We sell household goods online and want a robot vacuum cleaner with a charging dock, for flats with hard floors.
Goods like these come back to us with flat batteries, hair-bound parts or transport damage.

1. Volume is 100,000 sets a year. The maker is a plastics moulder with a hand assembly line. Its tools open in two halves, with side slides. Line workers can't fit or adjust parts.
2. It must drive under furniture with 85 mm of clearance. The body may be 340 mm across at most; soft parts that give way may stand out further. It weighs no more than 2 kg.
3. It picks up dust, crumbs and hair with 1,200 Pa of suction, sweeps at least 250 mm wide in a pass, and wipes the floor behind itself.
4. It runs for 75 minutes on a charge.
5. It travels at 0.18 m/s or faster and crosses door strips 8 mm high.
6. It must not go down stairs, and it turns away when it meets furniture.
7. It holds 0.2 litres of dirt, up to 150 g. The owner empties it without turning the machine over, and with the dirt container out no finger may reach moving blades.
8. It finds its own way back to the dock, which stands against a wall and takes up no more than 160 mm of width, 120 mm of depth and 100 mm of height.
9. A full charge takes 4 hours at most. Our stock adapter gives 12 V and 1 A through a 5.5 x 2.1 mm plug, centre positive. It must fit the dock and also the robot itself.
10. It ships with the battery fitted, may stand in a warehouse for six months, and must then start.
11. Owners change whatever wears or clogs by hand, and the battery with a screwdriver, so that a worn part is posted out and the machine stays at home.

# The design

**What the targets ask for**

The energy comes first. I budget 13 W on average, mostly for the fan, so 75 minutes need 16.3 Wh. With every motor at its rating it is nearer 16 W and 20 Wh. Two 18650 cells of 2,800 mAh in series give 7.4 V x 2.8 Ah = 20.7 Wh. Cells of 2,000 mAh would give 14.8 Wh, or 55 minutes at 16 W. One cell of the larger kind would last 48 minutes at 13 W.

The hardest load on the drive is the door strip. With a full bin the robot weighs 1.8 kg. If all of that hangs on the wheels at an 8 mm edge, a 60 mm wheel has a lever of 20.4 mm: 17.7 N x 20.4 mm = 0.36 N m, or 0.18 N m per wheel.

**Round, and nothing on the roof**

A round body with both wheels on its middle axis can turn on the spot wherever it fits. I make it 300 mm across and 74 mm high. The side wall leans inward by 4 mm over 50 mm, which is also its mould draft.

A laser turret would make cleaning systematic, but only 11 mm remain under the limit, and a turret needs about twice that. The robot therefore cleans by bumping and turning. It will miss patches and cover others twice.

**A slot instead of a roller**

Between the battery pocket and the fan scroll there are 38 mm. A 40 mm roller in its tunnel doesn't fit there. With every motor at its rating, its further 5 W would also cut the run to 20.7 / 21 = 0.99 h, and rollers wind up hair. I use a plain port of 66 x 6.5 mm with a soft collar round it, and two side brushes that sweep dirt into its path.

The brush hubs stand 85 mm to either side and the bristles reach 58 mm. They sweep 286 mm, and their tips pass 6 mm inside the ends of the port. Each brush turns at about 120 rpm through a 40:1 gear case. A felt washer keeps hair from its bush.

**Making 1,200 Pa in a flat space**

Fan and bin share the height: the fan lies on the floor and the bin above it. The impeller is 66 mm across and turns at 14,100 rpm, so its tips run at 49 m/s. Half of density times speed squared is 0.5 x 1.2 x 48.7² = 1,420 Pa. A 45 mm impeller at that speed would give about 660 Pa.

At 3 L/s the air rises through the port at 7 m/s. Impeller and shroud are PC-ABS, and the flat brushless motor is rated at 9 W. A ring and twelve spokes in the fan's inlet leave slots 3.3 mm wide, too narrow for a fingertip.

**A bin that lifts out**

A drawer at the rear would need an opening 134 mm wide, just where the eighteen air vents are. So the lid opens and the bin lifts out by a handle. The dust chamber wraps round the clean one: about 7,700 mm² x 31 mm, less the inlet, gives 0.22 L. Two claws hold the bin down on foam seals over port and fan. A press on the lid's rear frees a magnetic push latch, and the lid swings to 100 degrees, where it stays.

**Wheels that stay on the floor**

Each wheel has a size 370 motor and four spur stages of 12 to 34 teeth, 64:1 in all. The board limits each motor to 0.6 A, which leaves about 0.3 N m at the wheel against the 0.18 needed.

At 0.3 N m the last mesh carries 0.3 / 0.0119 = 25 N. On 3.3 mm of acetal teeth of module 0.7 that is about 36 MPa. Module 0.5, which serves all the other stages, would see about 71 MPa there. At the strip, the wheel's load of 8.9 N acts 5.5 mm outside the middle of the sintered bush; 49 N mm bend the 6 mm shaft with 2.3 MPa.

The whole gear case swings about the motor's axis. Its spring gives 10.4 N at 20 mm, so 4.6 N at the wheel's 45 mm. That is less than the wheel's share of the weight, so the robot stands on firm upper stops, and a wheel follows a dip down to 15 mm. A caster with sloping skids lifts the nose onto strips.

**Stairs and furniture**

Four infrared pairs look down, one in front, one near each side and one at the tail. The front one is 35 mm ahead of the caster's contact, which leaves 0.17 s to stop at 0.21 m/s. The tail's is 137 mm behind the wheels; without it, only the wheel switches would guard the robot in reverse. A microswitch at each wheel trips near the end of its drop.

The front half of the wall is a bumper with 3.5 mm of travel, two springs and two switches. With a full bin, a knock carries 0.5 x 1.8 x 0.21² = 40 mJ and the springs take about 8 mJ, so the stops take the rest unless the drives brake first. Infrared sensors behind three dark windows should see most obstacles earlier.

**A dock with two pins**

Coils would have to bridge 10 mm of floor clearance. Two sprung brass pins, 74 mm apart, cross it directly. They stand 13 mm high, and the robot's pads lie at 11.2 mm, so each pin is pressed down 1.8 of its 2.8 mm. A 15 degree ramp in the robot's floor leads it down. A notch 38 mm wide lets the caster in between. Three infrared beacons behind a mask mark left, right and a narrow middle lane.

Pins that stay live at 12 V would keep the dock simple, but metal lying across them would trip the resettable fuse, and a thin chain might burn a hand first. The dock's board therefore switches them on only once it senses the robot, by a resistor of 1 kΩ that the main board puts between the pads. Through 39 kΩ the dock feeds the pins 12 V / 40 kΩ = 0.3 mA. The robot then shows 0.3 V, metal next to nothing and bare pins 12 V. Once a second the dock switches off for a moment and measures again. The fuse stays, for metal that falls in while the robot charges.

**Moulds, and what is bought**

At this volume most pieces are injection moulded: ABS for shells and cases, acetal for gears, polycarbonate where infrared must pass, and TPE for tyres, collar and inlet flap. Walls are mostly 2 to 2.5 mm with draft, and slides core what lies across the opening direction. Seals are die-cut foam. Charging pads and dock pins are nickel-plated brass. Motors, switches, push latch, battery, filter, bushes, steel pins and screws are bought.

**Leads that are hard to swap**

The main board lies across the front, over the battery. Motors, bumper switches, charging inputs and the tail's infrared pair each have their own kind of plug, so these groups can't be mixed up. Within a group a swap is still possible, such as a brush's lead in the fan's socket, and a trial run has to show it. Leads are pressed into forks on the floor and on the wheel housings, with slack at the swinging arms.

**Assembly and service**

Wheel modules and brush drives are built apart and laid into the chassis from above. Fan, sensors and board follow, then the upper shell with six screws from below, the bin and the lid. Bumper, battery and brushes come last. Nothing is adjusted.

The owner pulls off brushes, wipe and filter by hand. The battery lies behind a door with two screws. A rocker switch under the rear cuts the pack off from everything but the charger, and stays off for shipping.

**Check against the brief**

The changes still asked for here, to the dock's jack, the suction collar, the caster, the motors and the main board, are not in the model, and they hold up its release.

- Size: met, 302 mm over the bumper and 74 mm high, where 340 and 85 are allowed.
- Mass: 1.65 kg estimated; to be weighed.
- Suction: 1,420 Pa calculated, before losses in filter and flap. At 13,000 rpm a 7 W motor would do, but the fan would make 1,210 Pa and leave them 10 Pa. Power grows with the cube of the speed, so 14,100 rpm take 7 x (14.1 / 13)³ = 8.9 W. Whether filter and flap lose less than the 220 Pa to spare is to be tested. On an empty pack, at 6 V, the fan makes only 1,420 x (6 / 7.4)² = 930 Pa, so its winding must reach 14,100 rpm there, and the main board must hold it to that speed on a fuller pack.
- Sweep: met, 286 mm for the 250 asked. Along a wall, the bristles stop 7 mm short of the body's side, so that edge is cleaned only when the robot turns.
- Wiping: a felt pad on hook tape follows; to be tested.
- Run time: 96 minutes at 13 W. With every motor at its rating it is nearer 16 W and 78 minutes. The brief's 75 minutes allow 20.7 Wh / 1.25 h = 16.6 W, which leaves only 0.6 W for the electronics. These take 3.3 V x 0.15 A = 0.5 W, but 1.1 W through a linear regulator, so it must be a switching one; to be tested.
- Speed: 0.21 m/s at 7.4 V and 0.1 N m per wheel. It falls as the pack empties, to 0.21 x 6 / 7.4 = 0.17 m/s at best. That misses the 0.18, so the wheel motors need a faster winding; to be tested there.
- Door strips: the torque suffices, but a square edge asks for a grip of 20.4 / 22 = 0.93. Smooth TPE gives less, so the tyre's 24 treads run straight across it. A square edge sinks 2 mm into the 4 mm gaps between them, and a tread hooks over it. After a narrow strip the nose drops again, and the soft brush hubs, 3.5 mm over the floor, must ride over it. The wipe fills the 8 mm under its tape, so the strip may lift the tail until each wheel has little but its spring's 4.6 N. Whether that pulls the robot across has to be worked out. To be tested, with the wipe fitted.
- Stairs: to be tested, forward and in reverse.
- Furniture: to be tested.
- Dirt: the chamber holds 0.22 L up to its cover and is emptied from above. The inlet's top lies at less than half of that height, so how full it gets before flap and screen clog is to be tested.
- Fingers: met, 3.3 mm slots.
- Dock: 143 x 102 x 85 mm of 160 x 120 x 100, so the size is met without the adapter's plug. The plug enters from the side, and with one that stands out by more than 19 mm the width is missed. For such a plug the jack must move inward by the excess. We ask the buyer for the plug's length and shape, from which the jack's recess has to be worked out. Homing to be tested.
- Charging: 2.8 Ah / 1.1 A = 2.5 h, plus the final taper; to be tested. At 0.83 A it would be 3.4 h, and the taper might use up the 0.6 h left. The charger is therefore set to 1.1 A, which takes 8.4 V x 1.1 A = 9.2 W of the adapter's 12 W. The adapter fits both units.
- Storage: to be tested, since the charger stays connected. Over 4,380 hours 0.64 mA would empty a full pack, so the draw of charger and protection board has to be worked out.
- Hair and transport: not shown. Brushes, wheels and caster need a trial with long hair. The packing is still to be designed, and then drop-tested.
- Owner's repairs: missed in part. Brushes, felt washers, wipe, filter and battery are easy to change. The bonded suction collar, the tyres in their hoods, the brushed motors and the caster's roller on its pressed pin don't come off by hand. The collar must clip on and the caster pull out whole. For both, a catch has to be worked out that holds at a door strip and lets go by hand. We ask the buyer whether the tyres and these motors may stay fixed if a wear test shows that they outlast the machine.
- Volume: moulds and bought parts suit 100,000 a year; not costed.

design.py (build123d, millimetres) builds the pieces and their assembly, and ends with product, the parts list, where each made piece names the folder of its shop programs. Its other words: bodies: what moves as one, the first standing still; joins: how the copies of a body hold; joints: a tree, each at 0 in the pose drawn; stops: copies that meet at the end of a range; couples: gears, screws, belts and cables; followers: pushed along until they touch; rolls: how it runs on the floor; springs: their two ends; cables: drawn only; order: each copy with the way it comes from, and how far; show: about six seconds of the product at work; along: threaded on before the wire is fixed; beside: lies by the product; limbs: a latch, tab or flap that bends as part of its piece; yearly: how many are made in a year; spec: the ratings, loads, sizes and flows of such a product; drives: what moves each axis; tools: tool points with their payload. Part 1 of 4:

FILE: design.py
"""Slim round robot vacuum cleaner with its contact dock. The robot stands on the origin and faces -y."""

import math

from build123d import *


# Moulding
WALL = 2
THIN = 1.6  # wall of small mouldings
RIB = 1.2
DRAFT = 1
FINE_DRAFT = 0.6  # ribs, bosses and bores
LEAST_DRAFT = 0.52  # journals and seats
SHUT_OFF = 3  # edges beside which one half of a mould shuts on the other
CORNER_R, ROOT_R = 1, 0.6  # inside corners between walls; roots of ribs and bosses, and corners of thin walls
PLAY = 0.2  # running fit, on the diameter
PRESS = 0.06  # press fit, on the diameter
GLUE_GAP = 0.1  # bonded seat, on the diameter
LEAD_IN = 0.3

# Fasteners: pan-head tapping screws, ISO 7045 M2 screws, ISO 2338 pins, knurled pins
SCREW_D, SCREW_HEAD = 2.9, (5.5, 2.4)
SMALL_SCREW_D, SMALL_SCREW_HEAD = 2.2, (4.2, 1.8)
TINY_SCREW_D, TINY_SCREW_HEAD = 1.7, (3.2, 1.4)
M2, M2_HEAD = 2, (4, 1.6)
PILOT, CLEAR, BOSS_D, HEAD_ROOM = 2.3, 3.2, 6, 6.4
SMALL_PILOT, SMALL_CLEAR, SMALL_BOSS_D = 1.7, 2.4, 4.6
TINY_PILOT, TINY_CLEAR, TINY_BOSS_D = 1.35, 1.9, 4.2
PIN_D, PIN_L, HINGE_PIN_L, LID_PIN_L, KNURL_L = 2, 14, 10, 20, 2.8
PIN_HOLE = 1.98  # takes a pin or a knurled shaft

# Outside
FOOT_R, SKIRT_Z = 150, 24  # the side wall is a cone
RIM_R, RIM_Z = 146, 74
SIDE_WALL, PANEL_T = 2.4, 2.5  # the second for floor, deck and lid
DECK_Z = 67.5
DECK_FRONT_R, DECK_LIP_Z = 132.5, 58
TRIM_IN, TRIM_CROWN, TRIM_OUT = (135, 68.2), (139.5, 70.5), (143, 71.9)  # radius and height
TRIM_WALL = 1.5
TRIM_RELIEF = 2.8  # the front trim recedes to let the lid swing
PEG_CIRCLE_R, PEG_D, PEG_L = 140.3, 3, 3.5
PEG_SLIP = 0.4  # along its slot, to either side
REAR_PEG_ANGLES = (98, 128, 163)  # from the front, to either side
VENT_X, VENT_PITCH, VENT_COUNT, VENT_W, VENT_L, VENT_Z = 14, 6, 9, 2.6, 24, 45
JACK_AT, JACK_L, JACK_HOLE = (-134, 44, 38), 13, 11.5  # DC jack 5.5 x 2.1

# Main switch, a rocker 15 x 10.5 under the flange behind the jack
ROCKER_R, ROCKER_ANGLE, ROCKER_TILT = 138.5, -120, 11
ROCKER_RIM, ROCKER_CUT, ROCKER_DEPTH, ROCKER_TAB, ROCKER_TAB_X = (15, 10.5, 1.5), (13.5, 8.5), 10.5, (0.8, 2.8, 6), (0, 5)

# Lid
LID_R, LID_Z, LID_EDGE_R = 135.5, 73, 1.2
LID_RIB_R, LID_RIB_XS = 112, (36, 40.5, 45, 49.5)
HINGE_X, HINGE_Y, HINGE_Z = 24, -120, 69.3
LID_LUG_W, LID_LUG_R, LID_EAR_W, LID_EAR_R, LUG_GAP, LID_RIB_T = 4.6, 2.8, 10, 2.2, 0.4, 1.5
SHELF_Y, SHELF_Z = -116.9, 52  # room for the lid's front edge
EAR_BROW_Z, EAR_SETBACK = HINGE_Z - 0.8, 1.5  # under this height an ear's front recedes
LID_SWING = 100  # past its balance, so that it stays open

# Magnetic push latch 10 x 40: a press on the lid's rear lets the plunger lift it
PUSH_Y, PUSH_D, PUSH_L, PUSH_RIM, PUSH_ROD, PUSH_BOSS_L = 122, 10, 40, (12.5, 0.6), 6.5, 12
PUSH_OUT, PUSH_PRESS, PUSH_TRAVEL, STRIKE_D, STRIKE_T = 2.5, 1.8, 14, 15, 1.5

# Key pad
PAD_Y, PAD_R, FACE_R = -91, 23, 20
FACE_BEVEL = 1  # under the rim; it leads the face in and takes the stub of its gate
KEY_BOSS_X, KEY_Y, KEY_BOARD_R, KEY_BOARD_Z, KEY_OPENING_R = 13, 9, 19, 64, 17
BOARD_T = 1.6

# Bumper, about its own centre
BUMPER_AHEAD, BUMPER_GAP, BUMPER_TRAVEL = 2, 3.8, 3.5
BUMPER_FLANGE_R = 137
WINDOW_Z, WINDOW_H, FRONT_WINDOW_L, SIDE_WINDOW_Y, SIDE_WINDOW_ANGLE = 46, 20, 73, (-66, -8), 76
WINDOW_T, WINDOW_LEDGE = 1.2, 2.5
SPRING_BOSS_ANGLE, SWITCH_BOSS_ANGLE, REST_RIB_ANGLES = 17, 54, (28, 60, 88)
BUMPER_BOSS_D = 6.6
STRIP_Z, STRIP_R = 18, 149.8
STRIP_IN_R, GUIDE_R, GUIDE_ANGLE, GUIDE_D = 133, 140, 38, 4
STRIP_WELL_W, STRIP_WELL_R = 10, 147.3  # it takes the stub of the bumper's gate
BUMPER_SPRING_Z, SPRING_LEDGE_Z, SPIGOT_D, SPIGOT_L = 32, 27, 3.8, 3.5

# Springs: wire, outside diameter, fitted length, free length, active coils
BUMPER_SPRING = (0.35, 5, 16, 23, 10)
WHEEL_SPRING = (0.7, 9, 16, 31, 6)
TOUCH_SPRING = (0.4, 8, 7, 9, 3)
DOCK_SPRING = (0.35, 5, 10.6, 14, 8)

# Chassis
FLOOR_Z, FLOOR_R = 10, 121
TUB_Z, TUB_R = 19, 130
FLANGE_Z, FRONT_FLANGE_R, REAR_FLANGE_R = 24.3, 144, 147.3
FLOOR_TOP, FLANGE_TOP = FLOOR_Z + PANEL_T, FLANGE_Z + WALL
FLOOR_RIBS, CROSS_RIB, FLOOR_RIB_T, FLOOR_RIB_Z = ((84, 19, 98), (70, 19, 109), (12, 68, 129)), (66, 112), 1.7, 20.5  # x, front and rear, to either side; half length and y
TOWERS, TOWER_Z, TOWER_D = ((24.5, -113.5), (98, 66), (52, 103)), 47, 10.8  # to either side
TOWER_SOCKET, TOWER_CLEAR = 6.7, 3.4  # room for the scatter between two large mouldings
CHARGE_X, CHARGE_Y, CHARGE_W, CHARGE_L, CHARGE_T, CHARGE_TAB = 37, -104, 12, 18, 0.4, 3
LANE_W, LANE_Z, LANE_RAMP = 23, 11.6, 15  # each pad lies in a lane, whose ramp presses the dock's pin down
BATTERY_Y, BATTERY = -72, (68, 37, 19)  # two 18650 cells
BATTERY_PAD_X, BATTERY_PAD, BATTERY_PAD_T = 30, (8, 19, 2), 3
POCKET, POCKET_Z, DOOR_SCREW_X, DOOR_SEAT_Z = (92, 39), 33, 40.5, 14.5
BATTERY_SOCKET_AT, FINGER_WINDOW = (-14, -74), (23, 32)  # under the main board; fingers reach it through the pocket's roof
MAIN_BOARD_Z, MAIN_BOARD_HOLES = 47, ((30, -61), (30, -87))
MAIN_BOARD_X, MAIN_BOARD_REAR, MAIN_BOARD_STEP, MAIN_BOARD_NOSE, MAIN_BOARD_FRONT = 68, -56, -86, 46, -107
BUZZER_AT = (-18, -64)
SENSOR_ANGLES = (0, SIDE_WINDOW_ANGLE, -SIDE_WINDOW_ANGLE)
CLIFF_ANGLES = (*SENSOR_ANGLES, 180)  # the last one guards the tail
SENSOR_R, SENSOR_BOARD, SENSOR_FOOT_Z, SENSOR_POST_Z = 133, (25, 17, 1.2), 37.5, 49
CHANNEL_X, FORK_YS, FORK_H, ROOF_FORK_XS, ROOF_FORK_Y = 62.6, (-22, 15, 75), 5.5, (84, 98), -40  # forks that hold the leads on the floor and on the wheel housings

# Optics: opaque channels part each lamp from its receiver
LAMP_D, LAMP_L, LAMP_FLANGE, LAMP_LEG, LAMP_LEG_PITCH = 3, 5.2, (3.8, 1), (0.5, 4), 2.54  # 3 mm case, of lamp and transistor alike
CLIFF_R, CLIFF_BODY, CLIFF_L, CLIFF_EAR = 137, (18.2, 6.4), 14, 1.2
CLIFF_Z = STRIP_Z + 0.5  # the bumper shields all holders but the tail's from a high sill
CLIFF_PITCH, CLIFF_TILT, CLIFF_RECESS, CLIFF_PEG_AT = 7.8, 12, 4, (1.8, 9.5)  # the two axes cross at the floor
OPTIC_PEG_D, OPTIC_PEG_L = 1.4, 1.2
SENSOR_HOOD, SENSOR_PAIR_X, SENSOR_CELLS, SENSOR_PEGS = (21, 8.4, 6.8), 7.35, (8.4, 4.1, 6), ((4.75, 3.4), (-4.75, -3.4))  # cells: middle and outer width, height
BEACON_PITCH, BEACON_MASK, BEACON_CELL, BEACON_THROAT_Z = 7.4, (25, 9, 17.2), 6.2, 9.9  # for three 5 mm lamps
BEACON_SLIT, BEACON_SLIT_L, BEACON_FLARE, BEACON_PEG_X = 0.8, 4.6, 24, 11.4

PLUG_KINDS = {"Two-way": ("PH", 2), "Charging": ("XH", 2), "Bumper": ("PH", 3), "Three-way": ("XH", 3), "Four-way": ("PH", 4), "Tail": ("XH", 4), "Six-way": ("PH", 6)}  # series and pins
SOCKETS = {  # kind, place on the main board, turn
    "right brush": ("Two-way", 53, -82, 0), "left brush": ("Two-way", -53, -82, 180), "fan": ("Two-way", 53, -71, 0),
    "right bumper": ("Bumper", 64, -80, 90), "left bumper": ("Bumper", -64, -80, -90),
    "jack": ("Charging", -53, -70, 0), "charging pads": ("Charging", -38, -102, 0), "main switch": ("Three-way", -33, -74, 180),
    "right wheel": ("Four-way", 47, -61, 0), "left wheel": ("Four-way", -47, -61, 180),
    "front sensor": ("Six-way", 0, -102, 0), "right sensor": ("Six-way", 64, -66, 90), "left sensor": ("Six-way", -64, -66, -90), "keys": ("Six-way", 0, -61, 0),
    "tail": ("Tail", 45, -76, 90),
}
PLUG_PITCH, SOCKET_ENDS, SOCKET_BODY = {"PH": 2, "XH": 2.5}, {"PH": 3.9, "XH": 4.9}, {"PH": (-2.8, 1.7), "XH": (-3.4, 2.35)}
SOCKET_H, PLUG_H, SOCKET_WALL = {"PH": 6, "XH": 7}, {"PH": 8, "XH": 9.8}, 0.5
WIRE_D, SIGNAL_D, WIRE_RUN_Z = 1.1, 0.9, 60.5
SENSOR_LEAD_Y, KEY_LEAD_Y = -6.3, 15  # where leads are soldered to the small boards

# Caster
CASTER_Y, CASTER_TRAIL, ROLLER_D, ROLLER_W = -112, 10, 16, 10
CASTER_WELL_R, CASTER_WELL_Z, SOCKET_Z, SOCKET_D = 18.5, 25, 41, 7
FORK_R, FORK_Z, THRUST_D, THRUST_H = 17, 20, 4.8, 0.5
STEM_D, STEM_HEAD, STEM_GROOVE, CLIP_D, CLIP_T, CLIP_GAP = 3, (5.5, 1), 2.3, 6, 0.6, 0.4
SKID_FRONT, SKID_FOOT = (-13.1, 12), (3, 1.8)  # y and z; it lifts the nose onto a 10 mm sill

# Gears and their cases; z runs from the motor's face
MODULE, AXLE_MODULE, SHIFT, BACKLASH = 0.5, 0.7, 0.3, 0.1  # the coarser teeth, in a wheel's last stage, bear a stall
PINION_TEETH, CLUSTER_TEETH, BRUSH_TEETH = 12, 34, 60
FACE_W, OUTPUT_W, STAGE, FIRST_STAGE_Z, CLUSTER_L = 3, 3.5, 3.5, 2.8, 6.8
END_PLAY, PIN_BOSS_D, PIN_SEAT, PIN_ROOM, OUTPUT_BORE_L = 0.2, 4, 5.3, 0.1, 9  # the plate sets each pin, the case only steadies it
JOURNAL_D, HEX_AF, HEX_L, HEX_LEAD = 6, 5, 6.5, 1.8
BUSH_D, BUSH_L, BEARING_D = 10, 6, 13.4  # sintered bush 6 x 10 x 6, and its boss
CASE_WALL, LUG_SCREW = 1.7, (15, 22)
MOTOR_D, MOTOR_BOSS, MOTOR_SCREW_Y, MOTOR_SHAFT_L, MOTOR_TABS, MOTOR_TAB_Y = 24.4, (6, 1.2), 8.5, 8, 2.5, 8
WHEEL_MOTOR_L, BRUSH_MOTOR_L = 30.8, 12.3  # sizes 370 and 300

# Wheel modules
TRACK, TYRE_D, TYRE_W, WHEEL_RIM_D, TREADS, TREAD, RIM_RIB = 225, 60, 16, 54, 24, (2, 4), 0.4
ARM, ARM_DROP, CASE_R, WHEEL_CASE_DEPTH = 45, 20, 15.5, 17.5
MOTOR_FACE_X, SLEEVE_D, SLEEVE_L, TRUNNION_D, TRUNNION_L = 84, 28, 5, 8, 4.5
MIDDLE_AXIS, CASE_SCREWS = (21.5, -4), ((20, 12), (13, -12), (34, -12))
SPRING_ARM, SPRING_TAB, TAIL_L, TAIL_H, TAIL_W = 20, (4, 4, 6), 20, 4, 10
AXLE_END_Z, HUB_D = 26.2, 9
BAY_IN_X, BAY_STEP_X, BAY_OUT_X, BAY_FRONT, BAY_REAR, HOOD_IN_X, HOOD_R = 81.5, 105, 122.5, -61.5, 18, 102.5, 33.5
HOOD_Z, ROOF_Z = 28.5, 53.5
HOUSING_SCREWS = ((74.5, -8), (91, 25), (114, -41))
DROP_SWITCH_AT, CAM_REACH, CAM_ANGLE, CAM_T = (91, -52), 18.2, 36, 2  # the cam trips the switch in the last tenth of the drop
AXLE_Z = TYRE_D / 2

# Microswitch 13 x 6 with lever
SWITCH, SWITCH_FOOT, SWITCH_PITCH, SWITCH_HOLE = (12.8, 6.5, 5.8), 1.5, 6.5, 2
LEVER_HINGE, LEVER_L, LEVER_W, LEVER_T, LEVER_LIFT, LEVER_TRAVEL = (-5.4, 5.3), 10.8, 3.2, 0.3, 12.5, 10.5
PLUNGER_X, PLUNGER_D, TERMINAL, TERMINAL_PITCH = -1.5, 1.6, (0.5, 3.5, 1.2), 5.08
BUMPER_SWITCH_AT = (109.4, -72, 29.5)

# Side brushes
BRUSH_X, BRUSH_Y, BRUSH_REACH, BRUSH_TURNS = 85, -85, 58, (328, 230)
TUFT_D, TUFT_TIP_W, TUFT_ROOT_R, TUFT_ROOT_L, TUFT_Z, TUFT_SLOPE = 3, 7.5, 10, 9, 6.3, 10
BRUSH_HUB_R, BRUSH_HUB_Z, BRUSH_ARM_D, HUB_GRIP = 10, (3.5, 9), 5.4, 0.25
BRUSH_SPAN, BRUSH_HEADING, BRUSH_FACE_Z, BRUSH_CASE_DEPTH = 29, 35, 42.6, 14
BRUSH_CASE_R, BRUSH_CASE_END_R, BRUSH_CASE_WAIST = 18, 14, 12
BRUSH_BEARING_Z, FELT_D, FELT_T, FELT_HOLE = 23.5, 11, 1, 5.6

# Fan
FAN_Y, FAN_SEAT_Z, FAN_SEAT_R, FAN_SCREW_R = 32, 15, 11.5, 6
FAN_BASE, FAN_BELL, FAN_PILOT = (23, 3), (25, 6), (6, 1.5)  # diameter and height
FAN_GROOVE = (2.3, 1.3)  # width and depth; the leads are pressed into it
IMPELLER_R, IMPELLER_Z, EYE_R, BLADES, BLADE_H, BLADE_SEAT, BLADE_SWEEP = 33, 15.2, 19.5, 13, 5, 0.4, 35
NECK_Z, NECK_GAP = 21.6, 0.4  # the cover's neck dips into the shroud's eye
SCROLL_ARCS, SCROLL_Z, DUCT_X, DUCT_L = ((-1.5, 36.5), (4, 42)), 24, 24, 60  # centre x and radius: rear, front
FAN_COVER_SCREWS, FAN_EAR_Z = ((-46, 0), (50.5, -29), (55, 48)), 21
GUARD_R, GUARD_SPOKES = 15, 12
SEAL_T, SEAL_W, SEAL_SQUEEZE = 3, 3.1, 0.8

# Suction mouth
MOUTH_Y, PORT, MOUTH_FLANGE_Z = -35, (66, 6.5), 19  # 3 L/s rise through the port at 7 m/s
MOUTH_SCREW = (45.5, MOUTH_Y)  # at both ends, in line with the seal's push
SCRAPER_T, SCRAPER_TOP, SCRAPER_LIPS = 1.2, 16, (0.5, 1.5, 4)  # the lips' height over the floor: rear, sides and front

# Mop pad under the tail
MOP_CORNERS, MOP_T = ((107, 48, 6), (58, 113, 80)), 8  # x, y and radius, to either side
HOOK_TAPE, HOOK_TAPE_T, HOOK_TAPES = (85, 20), 2, ((44.5, 58.5), (-44.5, 58.5), (0, 99))  # two hold the leading edge

# Dust bin
BIN_Z, BIN_TOP, BIN_WALL, BIN_PLAY = 28.7, 63, 2, 0.6
BIN_X, BIN_REAR, BIN_SHOULDER, BIN_NOSE_X, BIN_FRONT = 67, 66, -26, 44.5, -46.3
BIN_GATE_AT, GATE_WELL_D, GATE_WELL_H = (0, -14), 8, 0.6  # a pocket under the bin takes the stub of its gate
CHIMNEY_Z, FLAP_T, FLAP_STRAP_W, FLAP_PEG_X, FLAP_PEG_Y = 45, 0.6, 4, 24, -42
FILTER, FILTER_Y, SCREEN_T, SCREEN_H, SCREEN_SLOTS = (72, 10, 30.3), 4, 2, 32, 17
FILTER_SEAL_T, FILTER_SEAL_W, RIM_SEAL_W, RIM_LIP = 3, 4, 3.2, 1.1
FILTER_PAD, FILTER_PAD_SQUEEZE = (11, 30, 2), 0.8
BIN_HINGE_X, BIN_HINGE_Y, BIN_HINGE_Z, BIN_COVER_SWING = 22, 69, 62.5, 271.8
BIN_LUG_W, LUG_R, EAR_W = 7, 2.3, 3
LATCH_W, LATCH_Z, LATCH_BARB, LATCH_BARB_W, LATCH_LIP, WELL_BAY_Z = 24, 47, 1, 9, 3.3, 40.5
CLAW_X, CLAW_W, CLAW_T, CLAW_BARB = 70.3, 14, 1.8, 1.2  # two claws hold the bin down on its seals
CATCH_ROOM = 0.2  # latch and claws are pressed this far past their catches, and the seals push them back
CLAW_FOOT_Z, CLAW_ROOT_Z, CLAW_Z, CLAW_TOP, SCOOP_X, SCOOP_W = 35, 37.5, 56, 68.5, 87, 18
HANDLE_X, HANDLE_Y, HANDLE_L, HANDLE_W, HANDLE_T = 35, 10, 38, 8.5, 4
BIN_LIFT = 130
COVER_TOP = BIN_TOP + BIN_WALL

# Dock, from the middle of its fork's tips
DOCK_AT = (-18.5, 244.5)
DOCK_X, DOCK_DEPTH, DOCK_TIP_X, NOTCH_X, NOTCH_DEPTH = 71.5, 102, 56, 19, 60
DOCK_TIP_Z, DOCK_STEP_Y, DOCK_STEP_Z, DOCK_FOOT_T = 4.5, 70, 11, 1
ARCH_X, ARCH_SHOULDER_Z, ARCH_Z, ARCH_CORNER_R = 69.5, 42, 85, 16
ARCH_SEAM_Y, ARCH_FRONT_T, ARCH_EDGE_R, ARCH_BACK_T = 80, 7, 5, 21
CONTACT_Y, CONTACT_D, CONTACT_TOP, SEAT_W, SEAT_L, SEAT_Z = 18.5, 7, 13, 13, 46, 9
CONTACT_NOSE_R = 1.5
CONTACT_FLANGE, CONTACT_FLANGE_Z, CONTACT_BORE, CONTACT_TRAVEL, CONTACT_PLAY = (9, 0.8), 5, 5.4, 2.8, 0.15
SLEEVE_OUT_D, TROUGH_L, TROUGH_T = 11.6, 12, 1.2
INDICATOR_Y, INDICATOR_D, LIGHT_PIPE_L = 89, 2, 10.5
DOCK_PLATE_T, DOCK_CUP_Z, ARCH_LAP = 1.5, 3.5, 1.5
DOCK_JACK_X, DOCK_JACK_W, DOCK_JACK_H = -69, 9, 11  # board jack PJ-102AH, 5.5 x 2.1, its mouth flush with the wall
DOCK_PLATE_SCREWS, DOCK_FEET = ((CHARGE_X, 44), (58, 88)), ((CHARGE_X, 8), (46, 93))
DOCK_BOARD_Y, DOCK_SCREWS, DOCK_JACK_Z = 94, ((40, 20), (-40, 20), (0, 60)), 30
DOCK_BOARD_X, DOCK_BOARD_Z, DOCK_LEAD_AT, DOCK_LEAD_Z = 66, (13, 78), (20, 86), 19


# Working sizes out

def tan(angle):
    return math.tan(math.radians(angle))


def toward(length, angle):
    """A step of that length, at an angle from +x."""
    return length * math.cos(math.radians(angle)), length * math.sin(math.radians(angle))


def on_rim(radius, angle):
    """A place at an angle from the front."""
    return toward(radius, angle - 90)


def both_sides(*places):
    return [(side * x, *rest) for x, *rest in places for side in (1, -1)]


def side_r(z):
    """Radius of the outside wall at a height."""
    return FOOT_R + (RIM_R - FOOT_R) * (z - SKIRT_Z) / (RIM_Z - SKIRT_Z)


def apex(a, from_a, b, from_b):
    """The place at these distances from a and b, left of the way from a to b."""
    span = math.dist(a, b)
    heading = math.atan2(b[1] - a[1], b[0] - a[0]) + math.acos((from_a**2 + span**2 - from_b**2) / (2 * from_a * span))
    return a[0] + from_a * math.cos(heading), a[1] + from_a * math.sin(heading)


MESH = MODULE * (PINION_TEETH + CLUSTER_TEETH) / 2
AXLE_MESH = AXLE_MODULE * (PINION_TEETH + CLUSTER_TEETH) / 2
WHEEL_AXES = [(0, 0), apex((0, 0), MESH, MIDDLE_AXIS, MESH), MIDDLE_AXIS, apex(MIDDLE_AXIS, MESH, (ARM, 0), AXLE_MESH), (ARM, 0)]
BRUSH_IDLER = apex((0, 0), BRUSH_CASE_END_R, (BRUSH_SPAN, 0), MODULE * (PINION_TEETH + BRUSH_TEETH) / 2)
BRUSH_AXES = [(0, 0), apex(BRUSH_IDLER, MESH, (0, 0), MESH), BRUSH_IDLER, (BRUSH_SPAN, 0)]
BRUSH_LUGS = [LUG_SCREW, (LUG_SCREW[0], -LUG_SCREW[1])]
BUMPER_BOSSES = both_sides(on_rim(PEG_CIRCLE_R, SPRING_BOSS_ANGLE), on_rim(PEG_CIRCLE_R, SWITCH_BOSS_ANGLE))
BUMPER_SPRING_X = BUMPER_BOSSES[0][0]
BUMPER_SPRING_Y = BUMPER_BOSSES[0][1] + BUMPER_BOSS_D / 2 - BUMPER_AHEAD
SPRING_POST_Y = BUMPER_SPRING_Y + BUMPER_SPRING[2]
REAR_PEGS = both_sides(*[on_rim(PEG_CIRCLE_R, angle) for angle in REAR_PEG_ANGLES])
FAN_SCREWS = [toward(FAN_SCREW_R, angle) for angle in (90, 210, 330)]
WHEEL_SPRING_AT = (MOTOR_FACE_X + WALL + SPRING_TAB[2] / 2, SPRING_ARM - ARM, AXLE_Z + CASE_R)
HANDLE_Z = COVER_TOP + HANDLE_T / 2
HANDLE_EAR_X = HANDLE_X + LUG_GAP + EAR_W / 2
SEAT_CEILING = SEAT_Z - DOCK_PLATE_T
DOCK_PLATE_TOP = DOCK_FOOT_T + DOCK_PLATE_T
DOCK_SEAT_Z = DOCK_FOOT_T + TINY_SCREW_HEAD[1]
FLAP_PEGS = both_sides((FLAP_PEG_X, FLAP_PEG_Y), (FLAP_PEG_X / 3, FLAP_PEG_Y))
FILTER_TOP = BIN_Z + BIN_WALL + FILTER[2]
GROOVE_X = FILTER[0] / 2 + FILTER_PAD[2] - FILTER_PAD_SQUEEZE
SEAL_Z = BIN_Z + CATCH_ROOM + SEAL_SQUEEZE - SEAL_T
SHROUD_EYE_R = EYE_R + RIB + NECK_GAP
PUSH_Z = LID_Z - PANEL_T - STRIKE_T - PUSH_OUT
LID_PRESS = round(math.degrees(math.atan(PUSH_PRESS / (PUSH_Y - HINGE_Y))), 2)
LID_LUG_XS = [x + way * (LID_EAR_W / 2 + LUG_GAP + LID_LUG_W / 2) for x in (HINGE_X, -HINGE_X) for way in (1, -1)]
TROUGH_Z = CONTACT_FLANGE_Z - CONTACT_FLANGE[1] - CONTACT_TRAVEL
CLIFF_EAR_Z = FLANGE_TOP - CLIFF_Z
SWITCH_SCREWS = both_sides(*[(BUMPER_SWITCH_AT[0] + way * SWITCH_PITCH / 2, BUMPER_SWITCH_AT[1]) for way in (1, -1)])
ROCKER = Rot(0, 0, ROCKER_ANGLE) * Pos(0, -ROCKER_R, FLANGE_Z) * Rot(180, 0, 0)


def wheel_drive_at(side):
    """Where a wheel's gear case lies: x along the arm, z outward."""
    return Location(Plane((side * MOTOR_FACE_X, -ARM, AXLE_Z), x_dir=(0, 1, 0), z_dir=(side, 0, 0)))


def brush_drive_at(side):
    """Where a brush's gear case lies: x from the motor to the brush, z downward."""
    x, y = toward(1, BRUSH_HEADING)
    return Location(Plane((side * (BRUSH_X - BRUSH_SPAN * x), BRUSH_Y - BRUSH_SPAN * y, BRUSH_FACE_Z), x_dir=(side * x, y, 0), z_dir=(0, 0, -1)))


def stage_z(stage):
    return FIRST_STAGE_Z + stage * STAGE


def pin_z(stage):
    """Where a gear's pin stands in the plate."""
    return max(1, stage_z(stage) - PIN_SEAT)


# Outlines and features

def outline(corners, radius=0):
    """A flat face through corners (x, y) or (x, y, radius)."""
    with BuildSketch() as sketch:
        Polygon(*[corner[:2] for corner in corners], align=None)
        for x, y, *own in corners:
            if round_by := own[0] if own else radius:
                fillet(sketch.vertices().sort_by_distance((x, y, 0))[0], round_by)
    return sketch.face()


def mirrored(corners):
    """The corners of an outline that is the same to either side, from its right half."""
    return [*corners, *[(-x, *rest) for x, *rest in reversed(corners)]]


def rectangle(x0, x1, y0, y1, radius=0):
    return outline([(x0, y0), (x1, y0), (x1, y1), (x0, y1)], radius)


def centred(width, length, radius=0, at=(0, 0)):
    return rectangle(at[0] - width / 2, at[0] + width / 2, at[1] - length / 2, at[1] + length / 2, radius)


def slot(a, b, width):
    """A round-ended strip between the centres a and b."""
    with BuildSketch() as sketch:
        SlotCenterPoint(((a[0] + b[0]) / 2, (a[1] + b[1]) / 2), b, width)
    return sketch.face()


def disc(radius, at=(0, 0)):
    return Face(Wire.make_circle(radius, Plane((*at, 0))))


def hexagon(across_flats):
    return outline([toward(across_flats / math.sqrt(3), 60 * k) for k in range(6)])


def prism(face, z0, z1, draft=DRAFT):
    """The face, laid at z0 and drawn to z1; it narrows on its way by the draft."""
    solid = Solid.extrude(Pos(0, 0, z0) * face, (0, 0, z1 - z0))
    sides = [side for side in solid.faces() if abs(side.normal_at().Z) < 0.01]
    return solid.draft(sides, Plane((0, 0, z0), z_dir=(0, 0, z1 - z0)), draft) if draft else solid


def edges_at(shape, z):
    """The edges that lie level at a height."""
    return [edge for edge in shape.edges() if all(abs((edge @ along).Z - z) < 0.001 for along in (0, 0.5, 1))]


def cup(face, z0, z1, draft=DRAFT, radius=CORNER_R):
    """A prism that is rounded all round its far end."""
    solid = prism(face, z0, z1, draft)
    return solid.fillet(radius, edges_at(solid, z1))


def rooted(solid, z, radius=CORNER_R):
    """A feature that stands on, or hangs from, a level wall whose face is at z, with a fillet round its root."""
    wall = prism(disc(2 * FOOT_R), z, z - math.copysign(2 * WALL, solid.center().Z - z), 0)
    both = (wall + solid).solid()
    return both.fillet(radius, [edge for edge in edges_at(both, z) if edge.length < 2 * math.pi * FOOT_R]) - wall


def across(face, x0, x1):
    """A face of (y, z), drawn from x0 to x1."""
    return Solid.extrude(Plane.YZ.offset(x0) * face, (x1 - x0, 0, 0))


def along_y(corners, y0, y1):
    """An outline of (x, z), drawn from y0 to y1."""
    return Solid.extrude(Plane.XZ.offset(-y0) * outline(corners), (0, y1 - y0, 0))


def block(x0, x1, y0, y1, z0, z1):
    return prism(rectangle(x0, x1, y0, y1), z0, z1, 0)


def turned(section):
    """A section of (radius, z), as a face or its corners, turned about z."""
    return Solid.revolve(Plane.XZ * (section if isinstance(section, Face) else outline(section)), 360, Axis.Z)


def rod(d, start, way, length):
    return Solid.make_cylinder(d / 2, length, Plane(start, z_dir=way))


def bosses(places, d, z0, z1, draft=FINE_DRAFT, mode=Mode.ADD):
    """Round bosses on the piece in work, d across at z0."""
    add([prism(disc(d / 2, place[:2]), z0, z1, draft) for place in places], mode=mode)


def rooted_bosses(places, d, z0, z1, wall_z, radius=ROOT_R, draft=FINE_DRAFT):
    """Bosses with a fillet where they leave the wall's face at wall_z."""
    boss = prism(disc(d / 2), z0, z1, draft)
    boss += rooted(boss, wall_z, radius)
    add([Pos(*place[:2]) * boss for place in places])


def holes(places, d, z0, z1, draft=0):
    """Cored holes in the piece in work, d across at z0."""
    bosses(places, d, z0, z1, draft, Mode.SUBTRACT)


def pilots(places, d, z0, z1):
    """Tapered holes for tapping screws, d across at their mouths."""
    holes(places, d, z0, z1, FINE_DRAFT)


def peg_slots(pegs, way, z0, z1):
    """Slots in the piece in work for a trim's pegs. All point to the trim's middle, so that they locate it whatever it has shrunk."""
    for x, y in pegs:
        dx, dy = toward(PEG_SLIP, math.degrees(math.atan2(way * PEG_CIRCLE_R - y, -x)))
        add(prism(slot((x - dx, y - dy), (x + dx, y + dy), PEG_D + GLUE_GAP), z0, z1, 0), mode=Mode.SUBTRACT)


def spigot(start, way):
    """The seat of a small coil spring."""
    return Solid.make_cone(SPIGOT_D / 2, SPIGOT_D / 2 - LEAD_IN, SPIGOT_L, Plane(start, z_dir=way))


def hinge_bores(x, y, z, d, length=PIN_L):
    """Bores along x for the two pins of a hinge."""
    return [rod(d, (side * x - length / 2 - 1, y, z), (1, 0, 0), length + 2) for side in (1, -1)]


def lead_forks(places, turn, gap, z0, z1):
    """Pairs of posts on the piece in work; leads that run at that angle from +x are pressed in between."""
    with Locations([Pos(*place) * Rot(0, 0, turn) for place in places]):
        add([prism(centred(3, THIN, at=(0, way * (gap + THIN) / 2)), z0, z1, FINE_DRAFT) for way in (1, -1)])


def ear_places(x, lug_w):
    """Along x: an ear stands on each side of a hinge's two lugs."""
    return [side * x + way * (lug_w / 2 + LUG_GAP + EAR_W / 2) for side in (1, -1) for way in (1, -1)]


def knurl(z0, z1):
    """Twelve straight ridges on the pin or shaft in work."""
    with PolarLocations(PIN_D / 2 - 0.1, 12):
        add(prism(outline([(0, -0.2), (0.14, 0), (0, 0.2)]), z0, z1, 0))  # as sold they reach 2.2 across


def inside_wall(top, thickness=SIDE_WALL):
    """All that lies inside the side wall, below a height."""
    return turned([(0, 0), (side_r(0) - thickness, 0), (side_r(top) - thickness, top), (0, top)])


def half_ring(section, y, way):
    """A turned section, kept on one side of y; its ends have draft."""
    far = 2 * FOOT_R
    return turned(section) & prism(rectangle(-far, far, *sorted((y, way * far))), SKIRT_Z - 5, RIM_Z + 1, FINE_DRAFT)


def wall_section(inner_r):
    """The side wall with its rim, and the deck or flange that runs inward from it."""
    under = DECK_Z - PANEL_T
    rim = RIM_R - SIDE_WALL
    return [(FOOT_R - SIDE_WALL, SKIRT_Z), (FOOT_R, SKIRT_Z), (RIM_R, RIM_Z, 0.9), (rim + 0.1, RIM_Z, 0.6), (rim, DECK_Z, 0.5), (inner_r, DECK_Z), (inner_r, under), (side_r(under) - SIDE_WALL, under, 0.5)]


def gear_outline(teeth, shift, module=MODULE):
    """Involute teeth of 20 degrees with round roots, one of them on +x."""
    pitch_r = module * teeth / 2
    base_r, root_r = pitch_r * math.cos(math.radians(20)), pitch_r + module * (shift - 1.25)
    foot_r, tip_r = pitch_r + module * (shift - 1), pitch_r + module * (shift + 1)
    thickness = module * (math.pi / 2 + 2 * shift * tan(20)) - BACKLASH / 2

    def involute(r):
        pressure = math.acos(min(base_r / r, 1))
        return math.tan(pressure) - pressure

    def flank(r, middle, way):
        return (*toward(r, middle + way * math.degrees(thickness / 2 / pitch_r + involute(pitch_r) - involute(r))), 0)

    radii, step, edges = (foot_r, (foot_r + tip_r) / 2, tip_r), 360 / teeth, []
    for middle in (k * step for k in range(teeth)):
        edges += [
            Edge.make_three_point_arc(*[flank(r, middle, -1) for r in radii]),
            Edge.make_line(flank(tip_r, middle, -1), flank(tip_r, middle, 1)),
            Edge.make_three_point_arc(*[flank(r, middle, 1) for r in reversed(radii)]),
            Edge.make_three_point_arc(flank(foot_r, middle, 1), (*toward(root_r, middle + step / 2), 0), flank(foot_r, middle + step, -1)),
        ]
    return Face(Wire(edges))


def gear_train(axes, last_teeth, last_turn):
    """Where each gear lies in its case, turned into mesh: pinion, cluster gears, output gear."""
    turns, teeth = [last_turn], last_teeth
    for driver, driven in reversed(list(zip(axes, axes[1:]))):
        line = math.degrees(math.atan2(driver[1] - driven[1], driver[0] - driven[0]))
        turns.insert(0, line + 180 - 180 / PINION_TEETH + (line - turns[0]) * teeth / PINION_TEETH)
        teeth = CLUSTER_TEETH
    heights = [FIRST_STAGE_Z - LEAD_IN, *[stage_z(k) for k in range(len(axes) - 1)]]
    return [Pos(*axis, z) * Rot(0, 0, turn) for axis, z, turn in zip(axes, heights, turns)]


# Chassis

def lanes(grow, z0, z1, draft):
    """The two strips of the floor in which the charging pads lie."""
    half = LANE_W / 2 + grow
    return [prism(rectangle(x - half, x + half, -FOOT_R, BATTERY_Y - POCKET[1] / 2 + grow), z0, z1, draft) for x, _ in both_sides((CHARGE_X, 0))]


def over_ramp(lift=0, inset=0):
    """All that lies in the tub over the lanes' ceiling and its ramp."""
    ceiling, r = LANE_Z + lift, TUB_R - inset
    return turned([(0, ceiling), (FLOOR_R, ceiling, 10), (r, ceiling + (r - FLOOR_R) * tan(LANE_RAMP), 0.8), (r + 0.2, FLANGE_TOP), (0, FLANGE_TOP)])


def tub_underside():
    """All that lies under the chassis's floor, slope, lanes and flange."""
    far = 2 * FOOT_R
    under = turned([(0, -FOOT_R), (far, -FOOT_R), (far, FLANGE_Z), (TUB_R + 0.2, FLANGE_Z, CORNER_R), (TUB_R, TUB_Z, 4), (FLOOR_R, FLOOR_Z), (0, FLOOR_Z)])
    return under.fuse(*lanes(0, FLOOR_Z - 1, TUB_Z, FINE_DRAFT)).cut(*[lane & over_ramp() for lane in lanes(0.2, FLANGE_TOP, FLOOR_Z, FINE_DRAFT)])


def bay_outline(side, grow=0):
    """The opening in which a wheel module swings."""
    g = grow
    corners = [(BAY_IN_X - g, BAY_FRONT - g), (BAY_STEP_X + g, BAY_FRONT - g), (BAY_STEP_X + g, -HOOD_R - g), (BAY_OUT_X + g, -HOOD_R - g), (BAY_OUT_X + g, HOOD_R + g), (HOOD_IN_X - g, HOOD_R + g), (HOOD_IN_X - g, BAY_REAR + g), (BAY_IN_X - g, BAY_REAR + g)]
    return outline([(side * x, y) for x, y in corners][::side], 1)


def saddles(side):
    """The two bearings of a suspension arm, half in the chassis and half in the wheel housing."""
    way = (side, 0, 0)
    return [rod(SLEEVE_D + PLAY, (side * (BAY_IN_X - 2 * WALL), -ARM, AXLE_Z), way, 3 * WALL), rod(TRUNNION_D + PLAY, (side * (BAY_STEP_X - WALL), -ARM, AXLE_Z), way, 3 * WALL)]


def tail_notch(side, z, draft=FINE_DRAFT):
    x = side * (MOTOR_FACE_X + WALL + TAIL_W / 2)
    return prism(centred(TAIL_W + 2, 4 * WALL, at=(x, BAY_FRONT - 1)), AXLE_Z, z, draft)


def scroll_outline(grow=0, duct=DUCT_L):
    """The fan's scroll and its outlet duct, about the fan's axis."""
    (rear_x, rear_r), (front_x, front_r) = [(x, r + grow) for x, r in SCROLL_ARCS]
    tongue = (DUCT_X - grow, math.sqrt(rear_r**2 - (DUCT_X - grow - rear_x) ** 2))
    with BuildSketch() as scroll:
        with BuildLine():
            ThreePointArc(tongue, (rear_x, rear_r), (rear_x - rear_r, 0))
            ThreePointArc((front_x - front_r, 0), (front_x, -front_r), (front_x + front_r, 0))
            Polyline((front_x + front_r, 0), (front_x + front_r, duct), (tongue[0], duct), tongue)
        make_face()
        fillet(scroll.vertices().sort_by_distance((*tongue, 0))[0], 1.5)
    return scroll.face()


def brush_lugs():
    return [tuple((brush_drive_at(side) * Pos(*lug)).position)[:2] for side in (1, -1) for lug in BRUSH_LUGS]


def caster_well(grow, foot):
    return cup(disc(CASTER_WELL_R + grow, (0, CASTER_Y)), foot, CASTER_WELL_Z + grow, DRAFT, CORNER_R + grow)


def battery_pocket(grow, foot):
    return cup(centred(POCKET[0] + 2 * grow, POCKET[1] + 2 * grow, 2 + grow, (0, BATTERY_Y)), foot, POCKET_Z + grow, FINE_DRAFT, CORNER_R + grow)

def make_chassis():
    root = FLOOR_Z + 0.5  # where all that stands on the floor begins
    pocket_top = POCKET_Z + WALL
    towers, brushes, board_holes = both_sides(*TOWERS), both_sides((BRUSH_X, BRUSH_Y)), both_sides(*MAIN_BOARD_HOLES)
    cover_screws = [(x, FAN_Y + y) for x, y in FAN_COVER_SCREWS]
    lug_z, brush_seat_z = BRUSH_FACE_Z - 2 * WALL, BRUSH_FACE_Z - BRUSH_CASE_DEPTH - WALL
    with BuildPart() as chassis:
        add(prism(disc(REAR_FLANGE_R), FLOOR_Z - 1, FLANGE_TOP, 0))
        add(prism(rectangle(-FOOT_R, FOOT_R, -FOOT_R, 0) - disc(FRONT_FLANGE_R), 0, FLANGE_TOP, 0), mode=Mode.SUBTRACT)
        add(turned([(0, FLOOR_TOP), (FLOOR_R - 0.7, FLOOR_TOP, 4), (TUB_R - WALL, TUB_Z + 1.2, 2), (TUB_R - WALL + 0.2, FLANGE_TOP), (0, FLANGE_TOP)]), mode=Mode.SUBTRACT)
        add([lane & prism(disc(TUB_R), root, TUB_Z, 0) for lane in lanes(WALL - 0.2, root, LANE_Z + PANEL_T, FINE_DRAFT)])
        add([lane & over_ramp(PANEL_T, WALL) for lane in lanes(-WALL, FLANGE_TOP, FLOOR_Z, FINE_DRAFT)], mode=Mode.SUBTRACT)

        # caster well, battery pocket, towers for the upper shell
        add(rooted(caster_well(WALL, root), FLOOR_TOP))
        add(rooted(battery_pocket(WALL, root), FLOOR_TOP))
        rooted_bosses([(0, CASTER_Y)], SOCKET_D, CASTER_WELL_Z + WALL, SOCKET_Z, CASTER_WELL_Z + WALL, CORNER_R)
        rooted_bosses(towers, TOWER_D, root, TOWER_Z + WALL, FLOOR_TOP, CORNER_R)
        bosses(board_holes, BOSS_D, pocket_top - 0.5, MAIN_BOARD_Z)
        half = FLOOR_RIB_T / 2
        add(rooted(prism(centred(2 * CROSS_RIB[0], FLOOR_RIB_T, at=(0, CROSS_RIB[1])), root, FLOOR_RIB_Z, FINE_DRAFT), FLOOR_TOP, ROOT_R))
        for x, front, rear in both_sides(*FLOOR_RIBS):
            add(rooted(prism(rectangle(x - half, x + half, front, rear), root, FLOOR_RIB_Z - 0.5, FINE_DRAFT), FLOOR_TOP, ROOT_R))

        # ways for the leads of fan, tail sensor, jack and main switch
        lead_forks(both_sides(*[(CHANNEL_X, y) for y in FORK_YS]), 90, 2 * WIRE_D + 0.2, root, FLOOR_TOP + FORK_H)
        add(prism(rectangle(-FLOOR_RIBS[0][0] - WALL, -CHANNEL_X, JACK_AT[1] - WIRE_D - 0.1, JACK_AT[1] + WIRE_D + 0.1), FLOOR_TOP, FLOOR_RIB_Z, -FINE_DRAFT), mode=Mode.SUBTRACT)

        # wheel bays, with bosses for the housings
        for side in (1, -1):
            add(rooted(prism(bay_outline(side, WALL + 0.2), root, AXLE_Z, FINE_DRAFT), FLOOR_TOP))
            add([prism(slot((side * x, y), (side * (x + dx), y + dy), WALL), root, AXLE_Z, FINE_DRAFT) for (x, y), (dx, dy) in zip(HOUSING_SCREWS, housing_ties())])
        bosses(both_sides(*HOUSING_SCREWS), BOSS_D + 0.4, root, AXLE_Z)

        # seats of the brush drives, the mouth and the fan
        rooted_bosses(brushes, BEARING_D + 2 * WALL + 0.6, root, brush_seat_z, FLOOR_TOP, CORNER_R)
        add([prism(slot((x, y), (x * 1.04, y * 1.04), 9), root, FLANGE_TOP, FINE_DRAFT) for x, y in brushes])
        bosses(brush_lugs(), BOSS_D + 0.4, root, lug_z)
        bosses(both_sides(MOUTH_SCREW), BOSS_D, root, MOUTH_FLANGE_Z)
        with Locations((0, FAN_Y)):
            add(rooted(prism(scroll_outline(WALL), root, SCROLL_Z, FINE_DRAFT), FLOOR_TOP))
            add(cup(scroll_outline(0, DUCT_L + 3), SCROLL_Z, FLOOR_TOP, FINE_DRAFT), mode=Mode.SUBTRACT)
        bosses([(0, FAN_Y)], 2 * FAN_SEAT_R + THIN, root, FAN_SEAT_Z, 10)
        add(prism(rectangle(FAN_SEAT_R - 1, CHANNEL_X - 4, FAN_Y - FAN_GROOVE[0] / 2, FAN_Y + FAN_GROOVE[0] / 2), FLOOR_TOP - FAN_GROOVE[1], SCROLL_Z, -FINE_DRAFT), mode=Mode.SUBTRACT)
        bosses(cover_screws, BOSS_D, root, FAN_EAR_Z)

        # posts for the bumper's springs and switches, the sensor boards and the jack
        for x, _ in both_sides((BUMPER_SPRING_X, 0)):
            add(prism(rectangle(x - 4, x + 4, SPRING_POST_Y - 0.2, SPRING_POST_Y + WALL + 0.2), root, BUMPER_SPRING_Z + 4, FINE_DRAFT))
            add(prism(rectangle(x - SPIGOT_D / 2, x + SPIGOT_D / 2, SPRING_POST_Y - 6, SPRING_POST_Y + 1), SPRING_LEDGE_Z, root, -FINE_DRAFT))  # a slide forms the spigot over this ledge
        bosses(SWITCH_SCREWS, TINY_BOSS_D + 0.3, root, BUMPER_SWITCH_AT[2])
        width, _, thick = SENSOR_BOARD
        with Locations([Rot(0, 0, angle) * Pos(0, -SENSOR_R - thick / 2) for angle in SENSOR_ANGLES]):
            add([prism(centred(3.4, thick + 3.2, at=(way * (width / 2 + 0.1), 0)), FLANGE_TOP, SENSOR_POST_Z, FINE_DRAFT) for way in (1, -1)])
            add(prism(centred(width + PLAY, thick + GLUE_GAP), SENSOR_FOOT_Z, SENSOR_POST_Z, -FINE_DRAFT), mode=Mode.SUBTRACT)
        jack_x, jack_y, jack_z = JACK_AT
        add(prism(rectangle(jack_x - 0.06, jack_x + WALL + 0.06, jack_y - 9, jack_y + 9), FLANGE_TOP, jack_z + 7, FINE_DRAFT))
        add([prism(centred(5.5, 1.4, at=(jack_x + 3.5, jack_y + way * 8.2)), FLANGE_TOP, jack_z + 2, FINE_DRAFT) for way in (1, -1)])  # gussets against the plug's push
        add(jack_notch(), mode=Mode.SUBTRACT)

        # the underside, and all that is cored from it
        add(caster_well(0, FLOOR_Z - 1), mode=Mode.SUBTRACT)
        add(tub_underside(), mode=Mode.SUBTRACT)
        holes([(0, CASTER_Y)], STEM_D + PLAY, CASTER_WELL_Z, SOCKET_Z)
        add(battery_pocket(0, FLOOR_Z), mode=Mode.SUBTRACT)
        door_screws = both_sides((DOOR_SCREW_X, BATTERY_Y))
        bosses(door_screws, BOSS_D + 0.4, POCKET_Z, DOOR_SEAT_Z)
        add([prism(slot((x, y), (math.copysign(POCKET[0] / 2, x), y), THIN), POCKET_Z, DOOR_SEAT_Z, FINE_DRAFT) for x, y in door_screws])
        pilots(door_screws, PILOT, DOOR_SEAT_Z, POCKET_Z)
        add(prism(centred(*FINGER_WINDOW, 3, (BATTERY_SOCKET_AT[0], BATTERY_Y)), POCKET_Z, pocket_top, 0), mode=Mode.SUBTRACT)
        holes(towers, TOWER_D - 3.4, FLOOR_Z, TOWER_Z - WALL, FINE_DRAFT)
        holes(towers, TOWER_CLEAR, TOWER_Z - WALL, TOWER_Z)
        holes(towers, TOWER_SOCKET, TOWER_Z + WALL, TOWER_Z, 3)
        holes([(0, FAN_Y)], 2 * (FAN_SEAT_R - WALL), FLOOR_Z, FAN_SEAT_Z - WALL, 10)
        holes([(0, FAN_Y)], FAN_PILOT[0] + 0.1, FLOOR_Z, FAN_SEAT_Z)
        holes([(x, FAN_Y + y) for x, y in FAN_SCREWS], M2 + 0.3, FLOOR_Z, FAN_SEAT_Z)
        bosses(both_sides(on_rim(GUIDE_R, GUIDE_ANGLE)), GUIDE_D, FLANGE_Z, FLANGE_Z - 2.8, 0)

        # openings
        for side in (1, -1):
            add(prism(bay_outline(side), AXLE_Z, FLOOR_Z - 1, FINE_DRAFT), mode=Mode.SUBTRACT)
            add([*saddles(side), tail_notch(side, AXLE_Z - CAM_REACH * math.sin(math.radians(CAM_ANGLE)))], mode=Mode.SUBTRACT)
        holes(brushes, BEARING_D + 0.6, lug_z, FLOOR_Z - 1, FINE_DRAFT)
        holes(brushes, BEARING_D + 2 * ROOT_R + 0.2, brush_seat_z, brush_seat_z - 1, 45)
        for x, _ in both_sides((BUMPER_SPRING_X, 0)):
            add(spigot((x, SPRING_POST_Y + 0.3, BUMPER_SPRING_Z), (0, -1, 0)))
        add(prism(mouth_outline(SCRAPER_T + 0.3, (0, MOUTH_Y)), FLOOR_Z, FLOOR_TOP, 0), mode=Mode.SUBTRACT)
        with Locations(both_sides(*[(CHARGE_X, CHARGE_Y + way * (CHARGE_L / 2 + 0.2)) for way in (1, -1)])):
            add(prism(centred(CHARGE_W + PLAY, RIB + CHARGE_T + 0.4), LANE_Z, LANE_Z + PANEL_T, 0), mode=Mode.SUBTRACT)
        with Locations([Rot(0, 0, angle) * Pos(0, -CLIFF_R) for angle in CLIFF_ANGLES]):
            add(prism(centred(*[size + GLUE_GAP for size in CLIFF_BODY]), FLANGE_Z, FLANGE_TOP, 0), mode=Mode.SUBTRACT)
        add(ROCKER * prism(centred(ROCKER_CUT[0] + 0.2, ROCKER_CUT[1]), 0, -WALL, 0), mode=Mode.SUBTRACT)
        for x, y in BUMPER_BOSSES:
            add(prism(slot((x, y - BUMPER_AHEAD + BUMPER_TRAVEL), (x, y - 30), BUMPER_BOSS_D + 1), FLANGE_Z - 1, FLANGE_TOP, 0), mode=Mode.SUBTRACT)

        # pilots
        pilots(board_holes, PILOT, MAIN_BOARD_Z, pocket_top)
        pilots(both_sides(*HOUSING_SCREWS), PILOT, AXLE_Z, FLOOR_TOP + 1.5)
        for x, y in brush_lugs():
            pilots([(x, y)], PILOT, lug_z, FLANGE_TOP if math.hypot(x, y) > TUB_R else FLOOR_TOP + 1)
        pilots(both_sides(MOUTH_SCREW), PILOT, MOUTH_FLANGE_Z, FLOOR_Z + 1)
        pilots(cover_screws, PILOT, FAN_EAR_Z, FLOOR_TOP)
        pilots(SWITCH_SCREWS, TINY_PILOT, BUMPER_SWITCH_AT[2], FLANGE_Z + 0.9)
    return chassis.part


def housing_ties():
    """From each of a wheel housing's screws to its wall."""
    return (6, 0), (0, -6), (0, 6.5)


def jack_notch():
    x, y, z = JACK_AT
    return across(outline([(y - 4.05, z - 4.05, 4), (y + 4.05, z - 4.05, 4), (y + 4.35, z + 10), (y - 4.35, z + 10)]), x - 1, x + WALL + 1)


def make_battery_door():
    screws = both_sides((DOOR_SCREW_X, 0))
    seat = DOOR_SEAT_Z - FLOOR_Z
    with BuildPart() as door:
        add(prism(centred(POCKET[0] - 0.5, POCKET[1] - 0.5, 2), 0, WALL))
        bosses(screws, HEAD_ROOM + 3.2, WALL, seat, DRAFT)
        with Locations(both_sides(*[(BATTERY[0] / 2 + 0.3 + RIB / 2, way * 11) for way in (1, -1)])):  # these locate the battery
            add(prism(centred(RIB, 10), WALL, WALL + 5.5, FINE_DRAFT))
        holes(screws, HEAD_ROOM, 0, seat - THIN, DRAFT)
        holes(screws, CLEAR, 0, seat)
    return door.part


def make_battery_pad():
    with BuildPart() as pad:
        add(prism(centred(*BATTERY_PAD), 0, BATTERY_PAD_T, 0))
    return pad.part


def make_charging_pad(folded=True):
    """A strip whose two tabs go up through the floor and are folded over it."""
    t, half, high = CHARGE_T, CHARGE_L / 2, PANEL_T + 2 * CHARGE_T + 0.2
    with BuildPart() as pad:
        if folded:
            add(across(rectangle(-half, half, 0, high, 2 * t), -CHARGE_W / 2, CHARGE_W / 2))
            add(across(rectangle(t - half, half - t, t, high - t, t), -CHARGE_W, CHARGE_W), mode=Mode.SUBTRACT)
            add(block(-CHARGE_W, CHARGE_W, CHARGE_TAB - half, half - CHARGE_TAB, high / 2, high), mode=Mode.SUBTRACT)
        else:
            tip = high - 2 * t + math.pi / 2 * 1.5 * t + CHARGE_TAB - 2 * t
            add(across(outline([(-half, 0, 2 * t), (half, 0, 2 * t), (half, tip), (half - t, tip), (half - t, t, t), (t - half, t, t), (t - half, tip), (-half, tip)]), -CHARGE_W / 2, CHARGE_W / 2))
    return pad.part


def cliff_axes():
    """The axes of lamp and transistor in a cliff holder, from its face upward."""
    return [Pos(x, 0) * Rot(0, 0, -math.copysign(CLIFF_TILT, x)) * Rot(-90, 0, 0) for x, _ in both_sides((CLIFF_PITCH / 2, 0))]


def make_cliff_holder():
    """Two equal halves shut lamp and transistor in, each in a bore of its own; y points upward."""
    half, thick, top = CLIFF_BODY[0] / 2, CLIFF_BODY[1] / 2, CLIFF_L
    bore, wide, seat = (LAMP_D + GLUE_GAP) / 2, (LAMP_FLANGE[0] + GLUE_GAP) / 2, CLIFF_RECESS + LAMP_L
    flange, collar = seat - LAMP_FLANGE[1] - GLUE_GAP / 2, seat + GLUE_GAP / 2
    channel = turned([(0, -1), (bore, -1), (bore, flange), (wide, flange), (wide, collar), (bore, collar), (bore, collar + RIB), (wide, collar + RIB), (wide, top + 1), (0, top + 1)])
    with BuildPart() as holder:
        add(prism(outline(mirrored([(half, 0, 1), (half, CLIFF_EAR_Z), (half + CLIFF_EAR, CLIFF_EAR_Z), (half + CLIFF_EAR, top)])), 0, thick, FINE_DRAFT))
        add([axis * channel for axis in cliff_axes()], mode=Mode.SUBTRACT)
        peg, socket = both_sides(CLIFF_PEG_AT)
        bosses([peg], OPTIC_PEG_D, 0, -OPTIC_PEG_L)
        holes([socket], OPTIC_PEG_D + GLUE_GAP, 0, OPTIC_PEG_L + LEAD_IN, FINE_DRAFT)
    return holder.part


def make_sensor_hood():
    (width, height, depth), (middle, outer, cell_h) = SENSOR_HOOD, SENSOR_CELLS
    with BuildPart() as hood:
        add(prism(centred(width, height, 0.6), 0, depth, FINE_DRAFT))
        cells = [centred(middle, cell_h), *[centred(outer, cell_h, at=place) for place in both_sides((SENSOR_PAIR_X, 0))]]
        add([prism(cell, 0, depth, FINE_DRAFT) for cell in cells], mode=Mode.SUBTRACT)
        bosses(SENSOR_PEGS, OPTIC_PEG_D, 0, -OPTIC_PEG_L)
    return hood.part


# Upper shell, lid and key pad

def bin_corners(grow=0):
    """The right half of the bin's outline, from front to rear."""
    g = grow
    return [(BIN_NOSE_X + g, BIN_FRONT - g, max(4 + g, 1)), (BIN_NOSE_X + g, BIN_SHOULDER - g, 5 - g), (BIN_X + g, BIN_SHOULDER - g, 8 + g), (BIN_X + g, BIN_REAR + g, 10 + g)]


def bin_outline(grow=0):
    return outline(mirrored(bin_corners(grow)))


def bin_well(grow=0):
    """The well, with its bays for the bin's hinge and latch."""
    g, hinge_x, latch_x = grow, BIN_HINGE_X + 10 + grow, LATCH_W / 2 + 3 + grow
    return [cup(shape, DECK_Z, floor - g, DRAFT, CORNER_R + g) for shape, floor in (
        (bin_outline(BIN_PLAY + 0.1 + g), BIN_Z),
        (rectangle(-hinge_x, hinge_x, BIN_REAR - 9, BIN_REAR + 9 + g, 2 + g), WELL_BAY_Z),
        (rectangle(-latch_x, latch_x, BIN_FRONT - 4.2 - LATCH_LIP - g, BIN_FRONT + 9, 2 + g), WELL_BAY_Z),
    )]


def claw_scoops(grow=0):
    """Room for a fingertip beside each claw of the bin; the claw hooks under its floor."""
    half = SCOOP_W / 2 + grow
    return [cup(rectangle(*sorted((side * (BIN_X - 5), side * (SCOOP_X + grow))), -half, half, 3 + grow), DECK_Z, CLAW_Z + WALL - grow, DRAFT, CORNER_R + grow) for side in (1, -1)]


def claw_ways():
    """Each claw slides down through its scoop's floor and a slot in the well's wall."""
    half, ledge = CLAW_W / 2 + BIN_PLAY, CLAW_X + CLAW_T + 0.5
    return [prism(rectangle(*sorted((side * (BIN_X - 2), side * ledge)), -half, half), CLAW_Z + WALL, CLAW_FOOT_Z - 0.5, SHUT_OFF) for side in (1, -1)]


def shelf_room(floor):
    """The room into which the lid's front edge swings."""
    return cup(rectangle(-FOOT_R, FOOT_R, -2 * FOOT_R, SHELF_Y), DECK_Z, floor)


def ear_shafts(top=DECK_Z - PANEL_T):
    """Under each ear of the lid's hinge the shelf is open, so that the core forms the ear's overhang."""
    foot = SHELF_Z - 2 * WALL
    before_wall = prism(rectangle(-FOOT_R, FOOT_R, -FOOT_R, SHELF_Y + 0.1), top, foot, -FINE_DRAFT)
    return [prism(rectangle(x - LID_EAR_W / 2, x + LID_EAR_W / 2, HINGE_Y - LID_EAR_R, SHELF_Y + 1), EAR_BROW_Z, foot, -SHUT_OFF) & before_wall for x, _ in both_sides((HINGE_X, 0))]
